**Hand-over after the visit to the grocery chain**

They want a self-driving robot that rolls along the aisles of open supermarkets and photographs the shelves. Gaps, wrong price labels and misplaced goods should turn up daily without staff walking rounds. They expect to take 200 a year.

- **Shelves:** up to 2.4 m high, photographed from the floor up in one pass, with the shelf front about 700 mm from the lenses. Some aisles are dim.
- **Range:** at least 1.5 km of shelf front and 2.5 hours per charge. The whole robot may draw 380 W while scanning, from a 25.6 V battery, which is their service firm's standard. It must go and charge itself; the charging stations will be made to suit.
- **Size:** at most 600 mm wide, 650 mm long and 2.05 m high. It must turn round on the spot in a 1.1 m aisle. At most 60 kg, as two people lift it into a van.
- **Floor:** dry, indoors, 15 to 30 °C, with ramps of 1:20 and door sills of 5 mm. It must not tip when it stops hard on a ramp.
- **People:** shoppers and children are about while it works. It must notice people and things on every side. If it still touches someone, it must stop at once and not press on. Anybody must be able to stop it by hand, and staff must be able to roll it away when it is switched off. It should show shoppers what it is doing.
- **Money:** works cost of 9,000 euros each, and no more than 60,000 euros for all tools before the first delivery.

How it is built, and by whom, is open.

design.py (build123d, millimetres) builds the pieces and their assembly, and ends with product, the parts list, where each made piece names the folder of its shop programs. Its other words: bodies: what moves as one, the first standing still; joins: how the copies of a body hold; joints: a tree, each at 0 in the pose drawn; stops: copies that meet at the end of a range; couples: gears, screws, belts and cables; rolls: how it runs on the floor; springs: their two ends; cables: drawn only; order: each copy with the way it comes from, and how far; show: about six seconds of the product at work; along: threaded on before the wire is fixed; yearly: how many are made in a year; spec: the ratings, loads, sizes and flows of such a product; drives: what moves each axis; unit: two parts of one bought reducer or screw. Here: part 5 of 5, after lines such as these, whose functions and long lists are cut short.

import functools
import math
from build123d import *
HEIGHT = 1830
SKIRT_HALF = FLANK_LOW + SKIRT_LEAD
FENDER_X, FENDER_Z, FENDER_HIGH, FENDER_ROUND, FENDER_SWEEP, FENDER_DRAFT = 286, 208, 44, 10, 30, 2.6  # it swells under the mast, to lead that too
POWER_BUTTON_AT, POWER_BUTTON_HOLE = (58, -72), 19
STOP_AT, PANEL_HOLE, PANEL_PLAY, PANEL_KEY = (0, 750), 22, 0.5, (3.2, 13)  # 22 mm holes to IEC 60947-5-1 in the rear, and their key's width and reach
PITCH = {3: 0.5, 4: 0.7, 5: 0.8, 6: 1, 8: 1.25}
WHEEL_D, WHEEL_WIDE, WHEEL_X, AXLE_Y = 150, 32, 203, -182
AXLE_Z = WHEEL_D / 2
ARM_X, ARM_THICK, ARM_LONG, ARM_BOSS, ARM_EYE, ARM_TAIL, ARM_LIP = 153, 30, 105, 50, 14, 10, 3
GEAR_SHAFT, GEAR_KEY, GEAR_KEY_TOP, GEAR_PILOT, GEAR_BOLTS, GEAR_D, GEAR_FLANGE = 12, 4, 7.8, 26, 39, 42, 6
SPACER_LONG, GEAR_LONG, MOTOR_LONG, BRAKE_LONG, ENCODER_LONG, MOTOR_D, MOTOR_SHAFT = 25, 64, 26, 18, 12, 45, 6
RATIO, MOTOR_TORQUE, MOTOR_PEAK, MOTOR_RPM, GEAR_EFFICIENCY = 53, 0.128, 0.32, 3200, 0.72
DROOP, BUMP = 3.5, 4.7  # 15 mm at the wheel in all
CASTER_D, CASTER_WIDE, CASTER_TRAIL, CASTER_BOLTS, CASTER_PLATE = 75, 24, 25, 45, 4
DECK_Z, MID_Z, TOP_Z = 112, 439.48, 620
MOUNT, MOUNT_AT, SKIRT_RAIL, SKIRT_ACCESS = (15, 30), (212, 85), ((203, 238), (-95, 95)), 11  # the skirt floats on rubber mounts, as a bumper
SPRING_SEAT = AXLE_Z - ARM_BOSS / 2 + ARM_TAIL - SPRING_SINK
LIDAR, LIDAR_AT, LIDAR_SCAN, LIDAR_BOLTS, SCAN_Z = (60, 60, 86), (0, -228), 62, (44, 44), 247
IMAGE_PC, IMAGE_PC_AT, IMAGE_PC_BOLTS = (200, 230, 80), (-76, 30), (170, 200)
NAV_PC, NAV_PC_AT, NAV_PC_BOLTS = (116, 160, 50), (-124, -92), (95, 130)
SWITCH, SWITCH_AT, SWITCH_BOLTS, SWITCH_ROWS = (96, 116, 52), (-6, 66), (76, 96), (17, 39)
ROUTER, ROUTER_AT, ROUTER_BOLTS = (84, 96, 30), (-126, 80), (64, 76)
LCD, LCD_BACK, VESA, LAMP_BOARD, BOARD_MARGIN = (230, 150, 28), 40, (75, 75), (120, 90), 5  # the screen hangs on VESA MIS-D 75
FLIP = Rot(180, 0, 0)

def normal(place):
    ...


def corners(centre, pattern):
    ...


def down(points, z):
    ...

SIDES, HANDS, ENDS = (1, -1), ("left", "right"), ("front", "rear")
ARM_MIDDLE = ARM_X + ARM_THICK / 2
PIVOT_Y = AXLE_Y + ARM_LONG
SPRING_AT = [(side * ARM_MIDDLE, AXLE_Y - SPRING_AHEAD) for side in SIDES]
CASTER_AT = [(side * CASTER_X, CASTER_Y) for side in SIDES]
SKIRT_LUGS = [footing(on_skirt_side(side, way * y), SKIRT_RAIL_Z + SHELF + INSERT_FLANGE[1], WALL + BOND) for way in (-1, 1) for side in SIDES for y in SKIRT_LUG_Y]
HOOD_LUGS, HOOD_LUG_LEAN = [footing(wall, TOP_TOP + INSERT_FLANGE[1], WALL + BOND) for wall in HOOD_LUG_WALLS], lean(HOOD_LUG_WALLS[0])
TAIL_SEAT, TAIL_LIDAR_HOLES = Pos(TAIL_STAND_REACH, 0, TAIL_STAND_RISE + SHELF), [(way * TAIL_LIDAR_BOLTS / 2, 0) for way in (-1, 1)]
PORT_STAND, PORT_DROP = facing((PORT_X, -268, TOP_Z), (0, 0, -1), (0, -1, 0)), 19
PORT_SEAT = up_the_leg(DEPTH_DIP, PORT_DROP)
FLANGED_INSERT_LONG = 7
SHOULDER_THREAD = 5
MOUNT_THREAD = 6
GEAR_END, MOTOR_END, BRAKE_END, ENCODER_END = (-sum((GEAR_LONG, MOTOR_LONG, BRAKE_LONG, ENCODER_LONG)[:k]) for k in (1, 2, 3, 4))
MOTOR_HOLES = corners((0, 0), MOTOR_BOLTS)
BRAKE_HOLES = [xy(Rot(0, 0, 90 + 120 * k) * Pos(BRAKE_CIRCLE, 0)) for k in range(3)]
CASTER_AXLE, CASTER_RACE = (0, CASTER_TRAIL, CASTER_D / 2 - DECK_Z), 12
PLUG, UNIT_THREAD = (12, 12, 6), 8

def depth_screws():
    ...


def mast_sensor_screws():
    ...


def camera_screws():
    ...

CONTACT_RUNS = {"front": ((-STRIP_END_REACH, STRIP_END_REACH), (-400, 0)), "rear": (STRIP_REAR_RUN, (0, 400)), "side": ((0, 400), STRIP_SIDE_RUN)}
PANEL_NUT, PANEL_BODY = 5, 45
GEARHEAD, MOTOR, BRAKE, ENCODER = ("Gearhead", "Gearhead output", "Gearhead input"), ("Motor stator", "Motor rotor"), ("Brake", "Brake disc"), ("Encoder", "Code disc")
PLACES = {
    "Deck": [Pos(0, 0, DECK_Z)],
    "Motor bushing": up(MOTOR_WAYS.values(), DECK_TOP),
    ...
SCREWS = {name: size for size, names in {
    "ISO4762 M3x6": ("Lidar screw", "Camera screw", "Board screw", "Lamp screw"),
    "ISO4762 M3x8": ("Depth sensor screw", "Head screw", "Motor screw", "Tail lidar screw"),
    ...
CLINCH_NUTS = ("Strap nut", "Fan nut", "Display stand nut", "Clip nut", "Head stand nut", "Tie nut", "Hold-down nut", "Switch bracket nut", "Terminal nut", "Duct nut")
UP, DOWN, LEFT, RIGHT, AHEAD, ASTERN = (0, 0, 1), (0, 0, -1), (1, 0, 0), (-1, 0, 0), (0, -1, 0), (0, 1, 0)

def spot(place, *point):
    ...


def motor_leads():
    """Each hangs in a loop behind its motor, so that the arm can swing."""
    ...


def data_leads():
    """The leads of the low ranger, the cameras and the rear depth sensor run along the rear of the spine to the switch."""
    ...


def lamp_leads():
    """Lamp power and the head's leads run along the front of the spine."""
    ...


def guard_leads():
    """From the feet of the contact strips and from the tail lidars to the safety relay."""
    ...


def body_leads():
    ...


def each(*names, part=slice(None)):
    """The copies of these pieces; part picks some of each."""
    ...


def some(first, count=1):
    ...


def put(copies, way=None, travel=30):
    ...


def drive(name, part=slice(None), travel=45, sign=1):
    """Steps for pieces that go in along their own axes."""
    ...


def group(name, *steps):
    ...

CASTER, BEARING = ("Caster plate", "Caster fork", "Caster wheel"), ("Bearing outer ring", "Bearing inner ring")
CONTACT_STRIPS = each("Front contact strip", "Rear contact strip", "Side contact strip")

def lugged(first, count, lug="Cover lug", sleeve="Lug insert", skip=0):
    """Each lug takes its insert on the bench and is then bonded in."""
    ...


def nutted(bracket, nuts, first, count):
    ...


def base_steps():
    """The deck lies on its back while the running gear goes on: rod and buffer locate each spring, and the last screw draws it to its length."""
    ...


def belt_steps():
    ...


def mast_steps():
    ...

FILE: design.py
def shelf_steps():
    clips = [("Side clip-1", 0, 1), ("Side clip-2", 1, 1), ("Rear clip-1", 2, 2), ("Rear clip-2", 4, 2)]
    display, port = tuple(normal(PLACES["Screen"][0])), tuple(normal(PORT_STAND * PORT_SEAT))
    return [*group("switches", put("Switch bracket-1"), drive("Switch bracket nut", travel=6), drive("Main switch", travel=50), drive("Reset button", travel=50), drive("Switch nut", some(3, 2), 50)),
            *group("duct", put("Air duct-1"), drive("Duct nut", travel=6), put("Duct cheek-1", LEFT), put("Duct cheek-2", RIGHT), drive("Duct seal")),
            *group("middle shelf", put("Middle shelf-1"), drive("Fan nut", some(8, 8), 6), drive("Standoff", some(4, 4), 20, -1), put(each("Riser bushing", part=some(2, 2)), UP),
                   put(each("Long post", part=some(4, 4)), UP), drive("Post screw", some(16, 4)), put("Image computer-1", UP), drive("Computer screw", some(0, 4)),
                   drive("Fan", some(2, 2)), drive("Fan guard", some(2, 2)), drive("Fan screw", some(8, 8)), put("Control board-1", UP), drive("Board screw", some(4, 4)),
                   put("@duct", UP, 100), drive("Duct screw"), put("@switches", DOWN), drive("Switch bracket screw")),
            {"put": ["@middle shelf"], "path": [[0, 0, 210], [-500, 0, 0]]}, *drive("Post screw", some(12, 4)),
            *[step for clip, first, count in clips for step in nutted(clip, "Clip nut", first, count)],
            *group("display", put("Display stand-1"), drive("Display stand nut", travel=6), put("Screen-1", display), drive("Screen screw")),
            *group("port sensor", put("Port stand-1"), put("Depth sensor-3", port), drive("Depth sensor screw", some(4, 2), 12)),
            *group("top shelf", put("Top shelf-1"), drive("Standoff", some(8, 4), 20, -1), drive("Tie nut", travel=6), put(each("Riser bushing", part=some(4, 2)), UP),
                   put(["Depth sensor-1", "Depth sensor-2"], UP), drive("Depth sensor screw", some(0, 4)),
                   put(["Navigation computer-1", "Network switch-1", "Radio router-1"], UP), drive("Computer screw", some(4, 12)), put("Lamp driver-1", UP), drive("Board screw", some(8, 4)),
                   put("@display", UP), put("@port sensor", DOWN), drive("Display stand screw"), put("@rear clip-1", UP), put("@rear clip-2", UP), drive("Clip screw")),
            {"put": ["@top shelf"], "path": [[0, 0, 90], [-500, 0, 0]]}, *drive("Post screw", some(20, 4)),
            {"put": ["Mast tie-1"], "path": [[-15, 0, 0], [0, 0, 150]]}, *drive("Tie screw", travel=20), *drive("Tie foot screw"),
            *put("@side clip-1", UP), *put("@side clip-2", UP), *drive("Strap screw")]


def cover_steps():
    steps, (tabs, tab_bonding) = [], lugged(0, 4, "Panel tab", "Tab insert")
    for k, (end, way) in enumerate(zip(ENDS, (AHEAD, ASTERN))):
        lugs, bonding = lugged(4 * k, 4, "Skirt lug", "Flanged insert")
        steps += lugs + (tabs if k == 0 else []) + group(f"{end} skirt", put(f"{end.title()} skirt-1"), bonding, tab_bonding if k == 0 else []) + put(f"@{end} skirt", way, 320)
    lugs, bonding = lugged(0, len(HOOD_LUGS), "Hood lug", "Flanged insert", len(SKIRT_LUGS))
    return [*steps, *drive("Skirt washer"), *drive("Skirt screw"), *put("Skirt panel-1", AHEAD, 60), *drive("Panel screw"), *lugs,
            *group("hood", put("Hood-1"), bonding, put("Display window-1", ASTERN), drive("Power button", travel=50), drive("Button nut", travel=50), drive("Stop button", travel=50), drive("Release button", travel=50),
                   drive("Switch nut", some(0, 3), 50), drive("Vent screw"), drive("Fan", some(4), 45), drive("Fan guard", some(4)), drive("Vent nut", travel=20)),
            {"put": ["@hood"], "path": [[0, 0, 150], [-5, 0, 0], [0, 0, 100], [-500, 0, 0]]}, *drive("Hood screw"), *drive("Hood lug washer"), *drive("Hood lug screw"),
            *group("front cover", put("Front cover-1"), drive("Port window", travel=15)), *put("@front cover", AHEAD, 320),
            *put("Rear cover-1", ASTERN, 260), *drive("Seam screw")]


def held(copies, hosts, how):
    """Joins of copies to their hosts; a host that is named once takes them all, else they are shared out in order."""
    hosts = [hosts] if isinstance(hosts, str) else hosts
    return [[copy, hosts[k * len(hosts) // len(copies)], how] for k, copy in enumerate(copies)]


ARMS, SKIRTS, MAST_COVERS = ["Left arm-1", "Right arm-1"], ["Front skirt-1", "Rear skirt-1"], ["Front mast cover-1", "Rear mast cover-1"]
JOINS = [
    *held(each("Pivot bush"), ARMS, "press"), *held(each("Bearing inner ring"), each("Axle"), "press"),
    *held(each("Tyre"), each("Wheel hub"), "overmould"), *held(each("Pivot clip"), each("Pivot pin"), "snap"),
    *[join for name in ("Gearhead input", "Brake disc", "Code disc") for join in held(each(name), each("Motor rotor"), "press")],
    *held(each("Bump buffer"), each("Stop rod"), "press"), *held(each("Rebound buffer"), each("Stop rod"), "press"),
    *held(each("Foot dowel", "Foot pin", "Fork dowel", "Fork pin"), "Deck-1", "press"), *held(each("Rail dowel", "Rail pin"), "Spine-1", "press"),
    *held(each("Motor bushing"), "Deck-1", "press"), *held(each("Riser bushing"), ["Belt plate-1", "Middle shelf-1", "Top shelf-1"], "press"), ["Head bushing-1", "Head plate-1", "press"],
    *held(each("Standoff"), ["Belt plate-1", "Middle shelf-1", "Top shelf-1"], "press"), *held(each("Hold-down nut"), "Belt plate-1", "press"),
    *held(each("Fan nut"), ["Belt plate-1", "Middle shelf-1"], "press"), *held(each("Strap nut"), each("Cover strap"), "press"),
    *held(each("Clip nut"), ["Side clip-1", "Side clip-2", "Rear clip-1", "Rear clip-1", "Rear clip-2", "Rear clip-2"], "press"),
    *held(each("Display stand nut"), "Display stand-1", "press"), *held(each("Head stand nut"), "Head plate-1", "press"), *held(each("Tie nut"), "Top shelf-1", "press"),
    *held(each("Switch bracket nut"), "Switch bracket-1", "press"), *held(each("Terminal nut"), each("Dock contact"), "press"), *held(each("Duct nut"), "Air duct-1", "press"),
    *held(each("Lug insert"), each("Cover lug"), "press"), *held(each("Flanged insert"), each("Skirt lug", "Hood lug"), "press"),
    *held(each("Tab insert"), each("Panel tab"), "press"), *held(each("Head insert"), "Sensor head-1", "press"),
    *held(each("Hood lug"), "Hood-1", "glue"), *held(CONTACT_STRIPS, "Deck-1", "glue"), *held(each("Duct cheek", "Duct seal"), "Air duct-1", "glue"),
    *held(each("Fan filter"), "Belt plate-1", "glue"), *held(each("Foot baffle", "Gate baffle"), "Spine-1", "glue"),
    *held(each("Skirt lug"), SKIRTS, "glue"), *held(each("Cover lug"), MAST_COVERS, "glue"), *held(each("Panel tab"), "Front skirt-1", "glue"), *held(each("Eye window"), MAST_COVERS, "glue"),
    *held(each("Lamp window", "Lens window", "Baffle"), "Mast face-1", "glue"), ["Port window-1", "Front cover-1", "glue"], ["Display window-1", "Hood-1", "glue"],
    ["Front LED tape-1", "Front light strip-1", "glue"], ["Rear LED tape-1", "Rear light strip-1", "glue"], ["Battery pad-1", "Battery strap-1", "glue"]]


def made(material, finish, *names):
    return {name: {"folder": name.lower().replace(" ", "_"), "material": material, "finish": finish} for name in names}


def bought(name, finish, grams, threads=(), **more):
    return {"bought": name, "finish": finish, "grams": grams, **({"threads": list(threads)} if threads else {}), **more}


def unit(name, pieces, *details):
    """The fixed and the moving parts of one bought unit."""
    return {piece: bought(name, *detail) for piece, detail in zip(pieces, details)}


def threads(places, d, depth=UNIT_THREAD, pitch=None, male=False):
    return [{"male": male, "d": d, "pitch": pitch or PITCH[d], "from": spot(at, 0, 0, 0), "to": spot(at, 0, 0, -depth)} for at in places]


def feet(pattern, d=4):
    return threads(down(corners((0, 0), pattern), 0), d)


WHITE, GREY, OPAL, SMOKED = "#e9e9ee plastic", "#666a78 plastic", "#eef3ff plastic", "#14141a plastic"
PIECES = {
    **made("ABS", WHITE, "Hood", "Front cover", "Rear cover", "Front mast cover", "Rear mast cover", "Mast face", "Cover lug", "Hood lug"),
    **made("ABS", GREY, "Front skirt", "Rear skirt", "Skirt panel", "Panel tab", "Skirt lug"),
    **made("ABS", "black plastic", "Dark band"), **made("ASA", "#2b2a35 plastic", "Sensor head"),
    **made("acrylic", OPAL, "Front light strip", "Rear light strip"),
    **made("acrylic", "clear", "Display window", "Lamp window", "Lens window"), **made("acrylic", SMOKED, "Eye window", "Port window"),
    **made("foam", "black foam", "Baffle", "Foot baffle", "Gate baffle", "Battery pad", "Duct cheek", "Duct seal"), **made("silicone", "grey rubber", "Thermal pad"),
    **made("aluminium 6061-T6", "aluminium", "Deck", "Mast foot", "Camera rail", "Left arm", "Right arm", "Pivot fork", "Motor spacer", "Wheel hub"),
    **made("aluminium 6063-T6", "aluminium", "Short post", "Long post", "Spine"), **made("aluminium 6063-T6", "black anodised aluminium", "Heat sink"),
    **made("aluminium 5052-H32", "black anodised aluminium", "Belt plate", "Top shelf", "Cover strap", "Side clip", "Rear clip", "Display stand", "Port stand", "Camera bracket", "Sensor bracket", "Head plate", "Head stand", "Switch bracket"),
    **made("aluminium 5052-H32", "aluminium", "Middle shelf", "Lidar stand", "Mast tie", "Battery strap", "Skirt rail", "Tail stand", "Air duct"),
    **made("steel DC01", "zinc steel", "Battery tray", "Battery stop"),
    **made("steel C45", "blackened steel", "Axle", "Pivot pin"), **made("free-cutting steel 11SMnPb30", "zinc steel", "Stop rod", "Wheel washer"),
    **made("stainless steel 303", "stainless steel", "Inner spacer", "Outer spacer"), **made("phosphor bronze", "bronze", "Pivot bush"),
    **made("spring steel", "spring steel", "Left spring", "Right spring"), **made("rubber NR", "black rubber", "Bump buffer", "Rebound buffer"), **made("TPU", "#55575a rubber", "Tyre"),
    **made("acetal (POM)", "black plastic", "Dock block", "Cable comb"), **made("copper", "nickel", "Dock contact"),
    **made("FR4", "green", "Power board", "Control board", "Lamp driver"), **made("FR4", "white", "Lamp board"),
    **{name: {"bought": size} for name, size in SCREWS.items()}, **{name: {"bought": "CLINCH M4"} for name in CLINCH_NUTS},
    **{name: {"bought": SCREWS[name], "finish": "stainless steel"} for name in ("Seam screw", "Hood screw", "Mast screw", "Face screw", "Vent screw")},
    **{name: {"bought": "BEARING 6002"} for name in BEARING},
    **{name: {"bought": "ISO10511 M4"} for name in ("Strip nut", "Vent nut")}, "Standoff": {"bought": "STANDOFF M3x18"}, "Pivot clip": {"bought": "DIN6799 9"}, "Set screw": {"bought": "ISO4026 M4x5"},
    "Foot dowel": {"bought": "ISO2338 6x16"}, **{name: {"bought": "ISO2338 6x12"} for name in ("Rail dowel", "Fork dowel")},
    **{name: {"bought": "ISO7089 M4"} for name in ("Strip washer", "Skirt washer", "Hood lug washer")},
    **{name: bought("shouldered diamond locating pin, head 6 x 6, shank 4 x 6", "steel", 1.5, material="steel C45") for name in ("Rail pin", "Fork pin", "Foot pin")},
    "Stop washer": bought("wide washer 5.3 x 25 x 1.5", "zinc steel", 5.5, material="mild steel S235"),
    "Terminal washer": bought("conical spring washer DIN 6796 4", "zinc steel", 0.4, material="spring steel"),
    "Shoulder screw": bought("shoulder screw M4, shoulder 5 x 3.2, low head", "stainless steel", 1.8, threads([Pos()], 4, SHOULDER_THREAD, male=True), material="stainless steel 304"),

    "Skirt mount": bought("rubber-metal mount 15 x 30, 55 Shore A, M4 stud and M4 thread", "black rubber", 10, threads([Pos()], 4, MOUNT_THREAD, male=True) + threads([Pos(0, 0, MOUNT[1])], 4, MOUNT_THREAD)),
    **{f"{run.title()} contact strip": bought("hollow safety contact strip 14 x 18 with self-adhesive U foot, 24 V, with end resistor", "black rubber", grams) for run, grams in zip(CONTACT_RUNS, (60, 18, 42))},
    "Fan filter": bought("self-adhesive filter pad 60 x 5, open-cell", "black foam", 0.5),
    "Head insert": {"bought": "INSERT M3x4"}, "Lug insert": {"bought": "INSERT M4x6"}, "Tab insert": {"bought": "INSERT M4x6"},
    "Flanged insert": bought("flanged heat-set insert M4 x 7, flange 8 x 1", "brass", 0.7, threads([Pos()], 4, FLANGED_INSERT_LONG), material="brass"),
    "Wheel key": bought("parallel key DIN 6885 A 5 x 5 x 20", "steel", 4, material="steel C45"),
    "Lock washer": bought("serrated lock washer DIN 6798 A 6.4", "blackened steel", 0.4, material="spring steel"),
    "Ring terminal": bought("crimp ring terminal M4 for 4 mm2", "tin", 1, material="copper"), "Fan guard": bought("wire finger guard 60 x 60", "chrome", 8, material="mild steel S235"),
    "Head bushing": bought("nylon cable bushing 20 x 16", "black plastic", 1, material="PA6"),
    "Motor bushing": bought("nylon cable bushing 24 x 18", "black plastic", 2, material="PA6"), "Riser bushing": bought("nylon cable bushing 50 x 44", "black plastic", 5, material="PA6"),
    **unit("planetary gearbox 53:1, 42 mm, 15 N m", GEARHEAD, ("steel", 330, threads(down(MOTOR_HOLES, GEAR_END), 3, GEAR_FLANGE)), ("steel", 180), ("steel", 10)),
    **unit("brushless motor 24 V 70 W, 45 mm, with Hall sensors", MOTOR, ("black paint", 130, threads(down(BRAKE_HOLES, MOTOR_END), 3)), ("steel", 70)),
    **unit("spring-applied brake 24 V 7 W, 0.4 N m", BRAKE, ("aluminium", 90), ("steel", 15)),
    **unit("incremental encoder 5 V, 1000 lines, for a through shaft", ENCODER, ("black plastic", 22), ("steel", 3)),
    **unit("swivel plate caster 75 x 24, ball race, polyurethane tread", CASTER, ("zinc steel", 130), ("zinc steel", 170), ("#2c2c2e rubber", 110)),
    "Battery": bought("lithium iron phosphate battery 25.6 V 40 Ah with handles, BMS protection, thermistor, charge gauge on CAN and a fused 2 A outlet", "#27405e plastic", 8800),
    "Lidar": bought("planar lidar 270 degrees 12 V 4 W with field outputs", "black plastic", 250, feet(LIDAR_BOLTS, 3)),
    "Tail lidar": bought("compact planar lidar 360 degrees 18 to 32 V 2 W with field outputs", "black plastic", 110, threads(down(TAIL_LIDAR_HOLES, 0), 3)),
    "Motor driver": bought("dual brushless motor driver 18 to 36 V 2 x 15 A with a two-channel safe-stop input, encoder outputs, regulated brake outputs and a release input", "black anodised aluminium", 260),
    "Safety relay": bought("programmable two-channel safety relay 18 to 32 V with reset and encoder inputs, undelayed stop and status outputs and delayed contacts 20 A", "yellow plastic", 240),
    "Image computer": bought("fanless GPU computer 9 to 36 V 110 W", "dark grey paint", 3000, feet(IMAGE_PC_BOLTS)),
    "Navigation computer": bought("embedded computer 9 to 36 V 30 W", "dark grey paint", 950, feet(NAV_PC_BOLTS)),
    "Network switch": bought("PoE Ethernet switch 14 ports 12 to 36 V 30 W", "#30425a paint", 520, feet(SWITCH_BOLTS)),
    "Radio router": bought("WiFi and LTE router 12 V 5 W with two aerials", "black plastic", 260, feet(ROUTER_BOLTS)),
    "Screen": bought("open-frame LCD monitor 10.1 inch with loudspeaker, USB-C 5 V 5 W", "#ffffff plastic", 620, feet(VESA)),
    "Fan": bought("fan 60 x 60 x 25, 12 V 2 W", "black plastic", 55),
    "Depth sensor": bought("time-of-flight depth sensor USB 5 V 2 W", "black plastic", 70, threads(depth_screws(), 3)),
    "Mast sensor": bought("long-range time-of-flight depth sensor 3 W", "black plastic", 230, threads(mast_sensor_screws(), 4)),
    **{name: bought(kind, "black anodised aluminium", grams, threads(camera_screws(), 3)) for name, kind, grams in (
        ("Shelf camera", "PoE camera 12 MP 2.5 W with 12 mm C-mount lens", 150), ("Wide camera", "PoE camera 12 MP 2.5 W with 6 mm C-mount lens", 170),
        ("Barcode camera", "PoE camera 12 MP 2.5 W with C-mount zoom lens", 210), ("Laser ranger", "laser range sensor 5 m 1 W", 60), ("Head camera", "three-lens USB camera module 5 V 2 W", 60))},
    "Front LED tape": bought("RGB LED tape 12 V 6 W, 10 wide", "white plastic", 20), "Rear LED tape": bought("RGB LED tape 12 V 5 W, 10 wide", "white plastic", 18),
    "Power button": bought("flush push button 19 mm, 24 V 1 A", "black plastic", 25, threads([Pos()], POWER_BUTTON_HOLE, 16, 1, True)),
    "Stop button": bought("emergency stop button 22 mm, latching, 3 NC contacts 24 V 3 A", "red plastic", 60, threads([Pos()], PANEL_HOLE, 16, 1, True)),
    "Main switch": bought("rotary battery switch 22 mm, two poles 32 A, with circuit breaker", "black plastic", 90, threads([Pos()], PANEL_HOLE, 16, 1, True)),
    "Release button": bought("key switch 22 mm with spring return, 1 NO contact 24 V 3 A", "black plastic", 60, threads([Pos()], PANEL_HOLE, 16, 1, True)),
    "Reset button": bought("momentary push button 22 mm, lit, 24 V 1 A", "blue plastic", 35, threads([Pos()], PANEL_HOLE, 16, 1, True)),
    "Button nut": bought("panel nut M19 x 1", "steel", 5, threads([FLIP], POWER_BUTTON_HOLE, PANEL_NUT, 1)), "Switch nut": bought("panel nut M22 x 1", "black plastic", 3, threads([FLIP], PANEL_HOLE, PANEL_NUT, 1))}

WHEEL_RATED, WHEEL_PEAK = (round(torque * RATIO * GEAR_EFFICIENCY, 1) for torque in (MOTOR_TORQUE, MOTOR_PEAK))

product = {
    "name": "Shelf-scanning robot",
    "yearly": 200,
    "pieces": PIECES,
    "bodies": {
        "frame": ["Deck-1"],
        **{f"{hand} arm": [ARMS[k], *each("Pivot bush", "Bearing outer ring", part=some(2 * k, 2)), *each("Gearhead screw", "Motor screw", part=some(4 * k, 4)), *each("Brake screw", part=some(3 * k, 3)),
                           *each("Outer spacer", "Motor spacer", "Gearhead", "Motor stator", "Brake", "Encoder", part=some(k))] for k, hand in enumerate(HANDS)},
        **{f"{hand} wheel": each("Axle", "Wheel key", "Wheel hub", "Tyre", "Wheel washer", "Lock washer", "Wheel screw", "Set screw", "Gearhead output", part=some(k)) + each("Bearing inner ring", "Inner spacer", part=some(2 * k, 2))
           for k, hand in enumerate(HANDS)},
        **{f"{hand} rotor": each("Motor rotor", "Gearhead input", "Brake disc", "Code disc", part=some(k)) for k, hand in enumerate(HANDS)},
        **{f"{hand} {name.lower()}": each(name, part=some(k)) for k, hand in enumerate(HANDS) for name in CASTER[1:]}},
    "joins": JOINS,
    "joints": [
        *[joint for side, hand in zip(SIDES, HANDS) for joint in (
            {"name": f"{hand} swing", "type": "hinge", "on": "frame", "moves": f"{hand} arm", "at": [side * ARM_MIDDLE, PIVOT_Y, AXLE_Z], "axis": RIGHT, "range": [-DROOP, BUMP]},
            {"name": f"{hand} wheel", "type": "hinge", "on": f"{hand} arm", "moves": f"{hand} wheel", "at": [side * WHEEL_X, AXLE_Y, AXLE_Z], "axis": LEFT},
            {"name": f"{hand} rotor", "type": "hinge", "on": f"{hand} arm", "moves": f"{hand} rotor", "at": [side * (ARM_X - SPACER_LONG + MOTOR_END), AXLE_Y, AXLE_Z], "axis": LEFT})],
        *[joint for (x, y), hand in zip(CASTER_AT, HANDS) for joint in (
            {"name": f"{hand} swivel", "type": "hinge", "on": "frame", "moves": f"{hand} caster fork", "at": [x, y, DECK_Z - CASTER_RACE], "axis": UP},
            {"name": f"{hand} caster", "type": "hinge", "on": f"{hand} caster fork", "moves": f"{hand} caster wheel", "at": [x, y + CASTER_TRAIL, CASTER_D / 2], "axis": LEFT})]],
    "stops": [{"joint": f"{hand} swing", "at": angle, "between": [ARMS[k], f"{buffer}-{k + 1}"]} for k, hand in enumerate(HANDS) for angle, buffer in ((BUMP, "Bump buffer"), (-DROOP, "Rebound buffer"))],
    "springs": [{"copy": f"{hand.title()} spring-1", "from": ["frame", [x, y, DECK_Z]], "to": [f"{hand} arm", [x, y, SPRING_SEAT]]} for hand, (x, y) in zip(HANDS, SPRING_AT)],
    "couples": [{"follows": f"{hand} rotor", "drive": f"{hand} wheel", "ratio": RATIO, "between": [f"Gearhead input-{k + 1}", f"Gearhead output-{k + 1}"], "unit": True} for k, hand in enumerate(HANDS)],
    "drives": [{"joint": f"{hand} wheel", "by": [f"Motor stator-{k + 1}", f"Motor rotor-{k + 1}"], "rated": WHEEL_RATED, "peak": WHEEL_PEAK, "speed": round(MOTOR_RPM * 6 / RATIO), "brake": True}
               for k, hand in enumerate(HANDS)],
    "rolls": {"along": AHEAD, "wheels": [[f"{hand} wheel", f"Tyre-{k + 1}"] for k, hand in enumerate(HANDS)] + [[f"{hand} caster", f"Caster wheel-{k + 1}"] for k, hand in enumerate(HANDS)]},
    # Supply: battery 25.6 V (22 to 29.2), 40 A from its BMS -> two-pole main switch -> power board. The dock's 20 A reach the battery through a fuse and an ideal diode, so the contacts are dead off the dock.
    # Power board: its controller is always fed. It reads the power button, the voltages of battery and dock and, over CAN, the battery's gauge, and switches the rails; on the dock only navigation and 12 V stay on.
    # Rails, each fused: drives 20 A; lamps 7.5 A; image computer 7.5 A; switch and navigation computer 3 A each; 12 V 3 A for control board (1.9 A), router (0.4 A) and lidar (0.3 A).
    # Drives: power board -> safety relay -> dual driver -> each motor (6 mm lead, phases and Hall sensors, 9 A peak), brake (3.5 mm, 0.3 A) and encoder (4 mm).
    # Stop: two contacts of each stop button, all in series, the five contact strips behind the skirt, the fields of the three lidars and the two dry contacts of the control board's watchdog hold the safety relay in.
    # When one opens, the relay's two undelayed outputs open the driver's safe-stop input (5 mm yellow lead) within 10 ms. The driver brakes at 2.5 m/s2; 0.3 s later it loses its supply and the spring brakes close.
    # That lead also brings the encoders' pulses to the relay, which trips above 0.19 m/s ahead, 0.1 m/s astern and 20 degrees a second; the controller keeps 5% under these, and scans at 0.18 m/s.
    # From the relay's limits the robot stands within 9.1 mm ahead and 7 in a turn; the skirt gives 11.5 and 9 after it has tripped.
    # The tail lidars (0.1 A each) are fed by their leads from the relay. The fields reach 300 beyond the skirt in the way of travel and over the tail's swing, where they narrow to 40 for a turn on the spot; the rear one shrinks for the dock.
    # After a stop button, a strip or overspeed the relay stays out until the reset button has been pressed and let go. Its status output tells the control board, in the watchdog's lead.
    # Brake release: the battery's own outlet -> key switch, which springs back -> the third contacts of both stop buttons -> the driver's release input, which lifts both brakes and bars driving while the key is held.
    # It works with the main switch off, and the rails go off while there is charge left for it.
    # Control board: CAN to the driver and the power board, USB to the navigation computer, 12 V outputs for both LED tapes and five fans: two up the mast, two into the duct, one out of the hood.
    # Lamp driver: six fused and dimmed constant-current outputs of 1 A, one lead to each lamp board; RS-485, with a TVS array at its plug, to the navigation computer.
    # Switch (PoE): seven cameras, the low ranger, the rear mast sensor and both computers. The cameras fire together on a network clock.
    # Navigation computer: the data of lidar and router; by USB, with their supply, the screen, the other four depth sensors, head ranger and head camera.
    "cables": motor_leads() + guard_leads() + body_leads() + data_leads() + lamp_leads(),
    "order": base_steps() + belt_steps() + mast_steps() + shelf_steps() + cover_steps(),
    "show": [{"light": True, "seconds": 0.5}, {"move": {"roll": 700}, "seconds": 3.5, "steady": True},
             {"move": {"left swing": BUMP, "right swing": BUMP}, "seconds": 0.3}, {"move": {"left swing": 0, "right swing": 0}, "seconds": 0.3},
             {"move": {"left swivel": 180, "right swivel": 180, "roll": 400}, "seconds": 1.5}],
    "spec": {"size": [FENDER_X + SKIRT_HALF, None, HEIGHT], "grams": 52000,
             "volts": 25.6, "watts": 380, "run_hours": 2.5}}
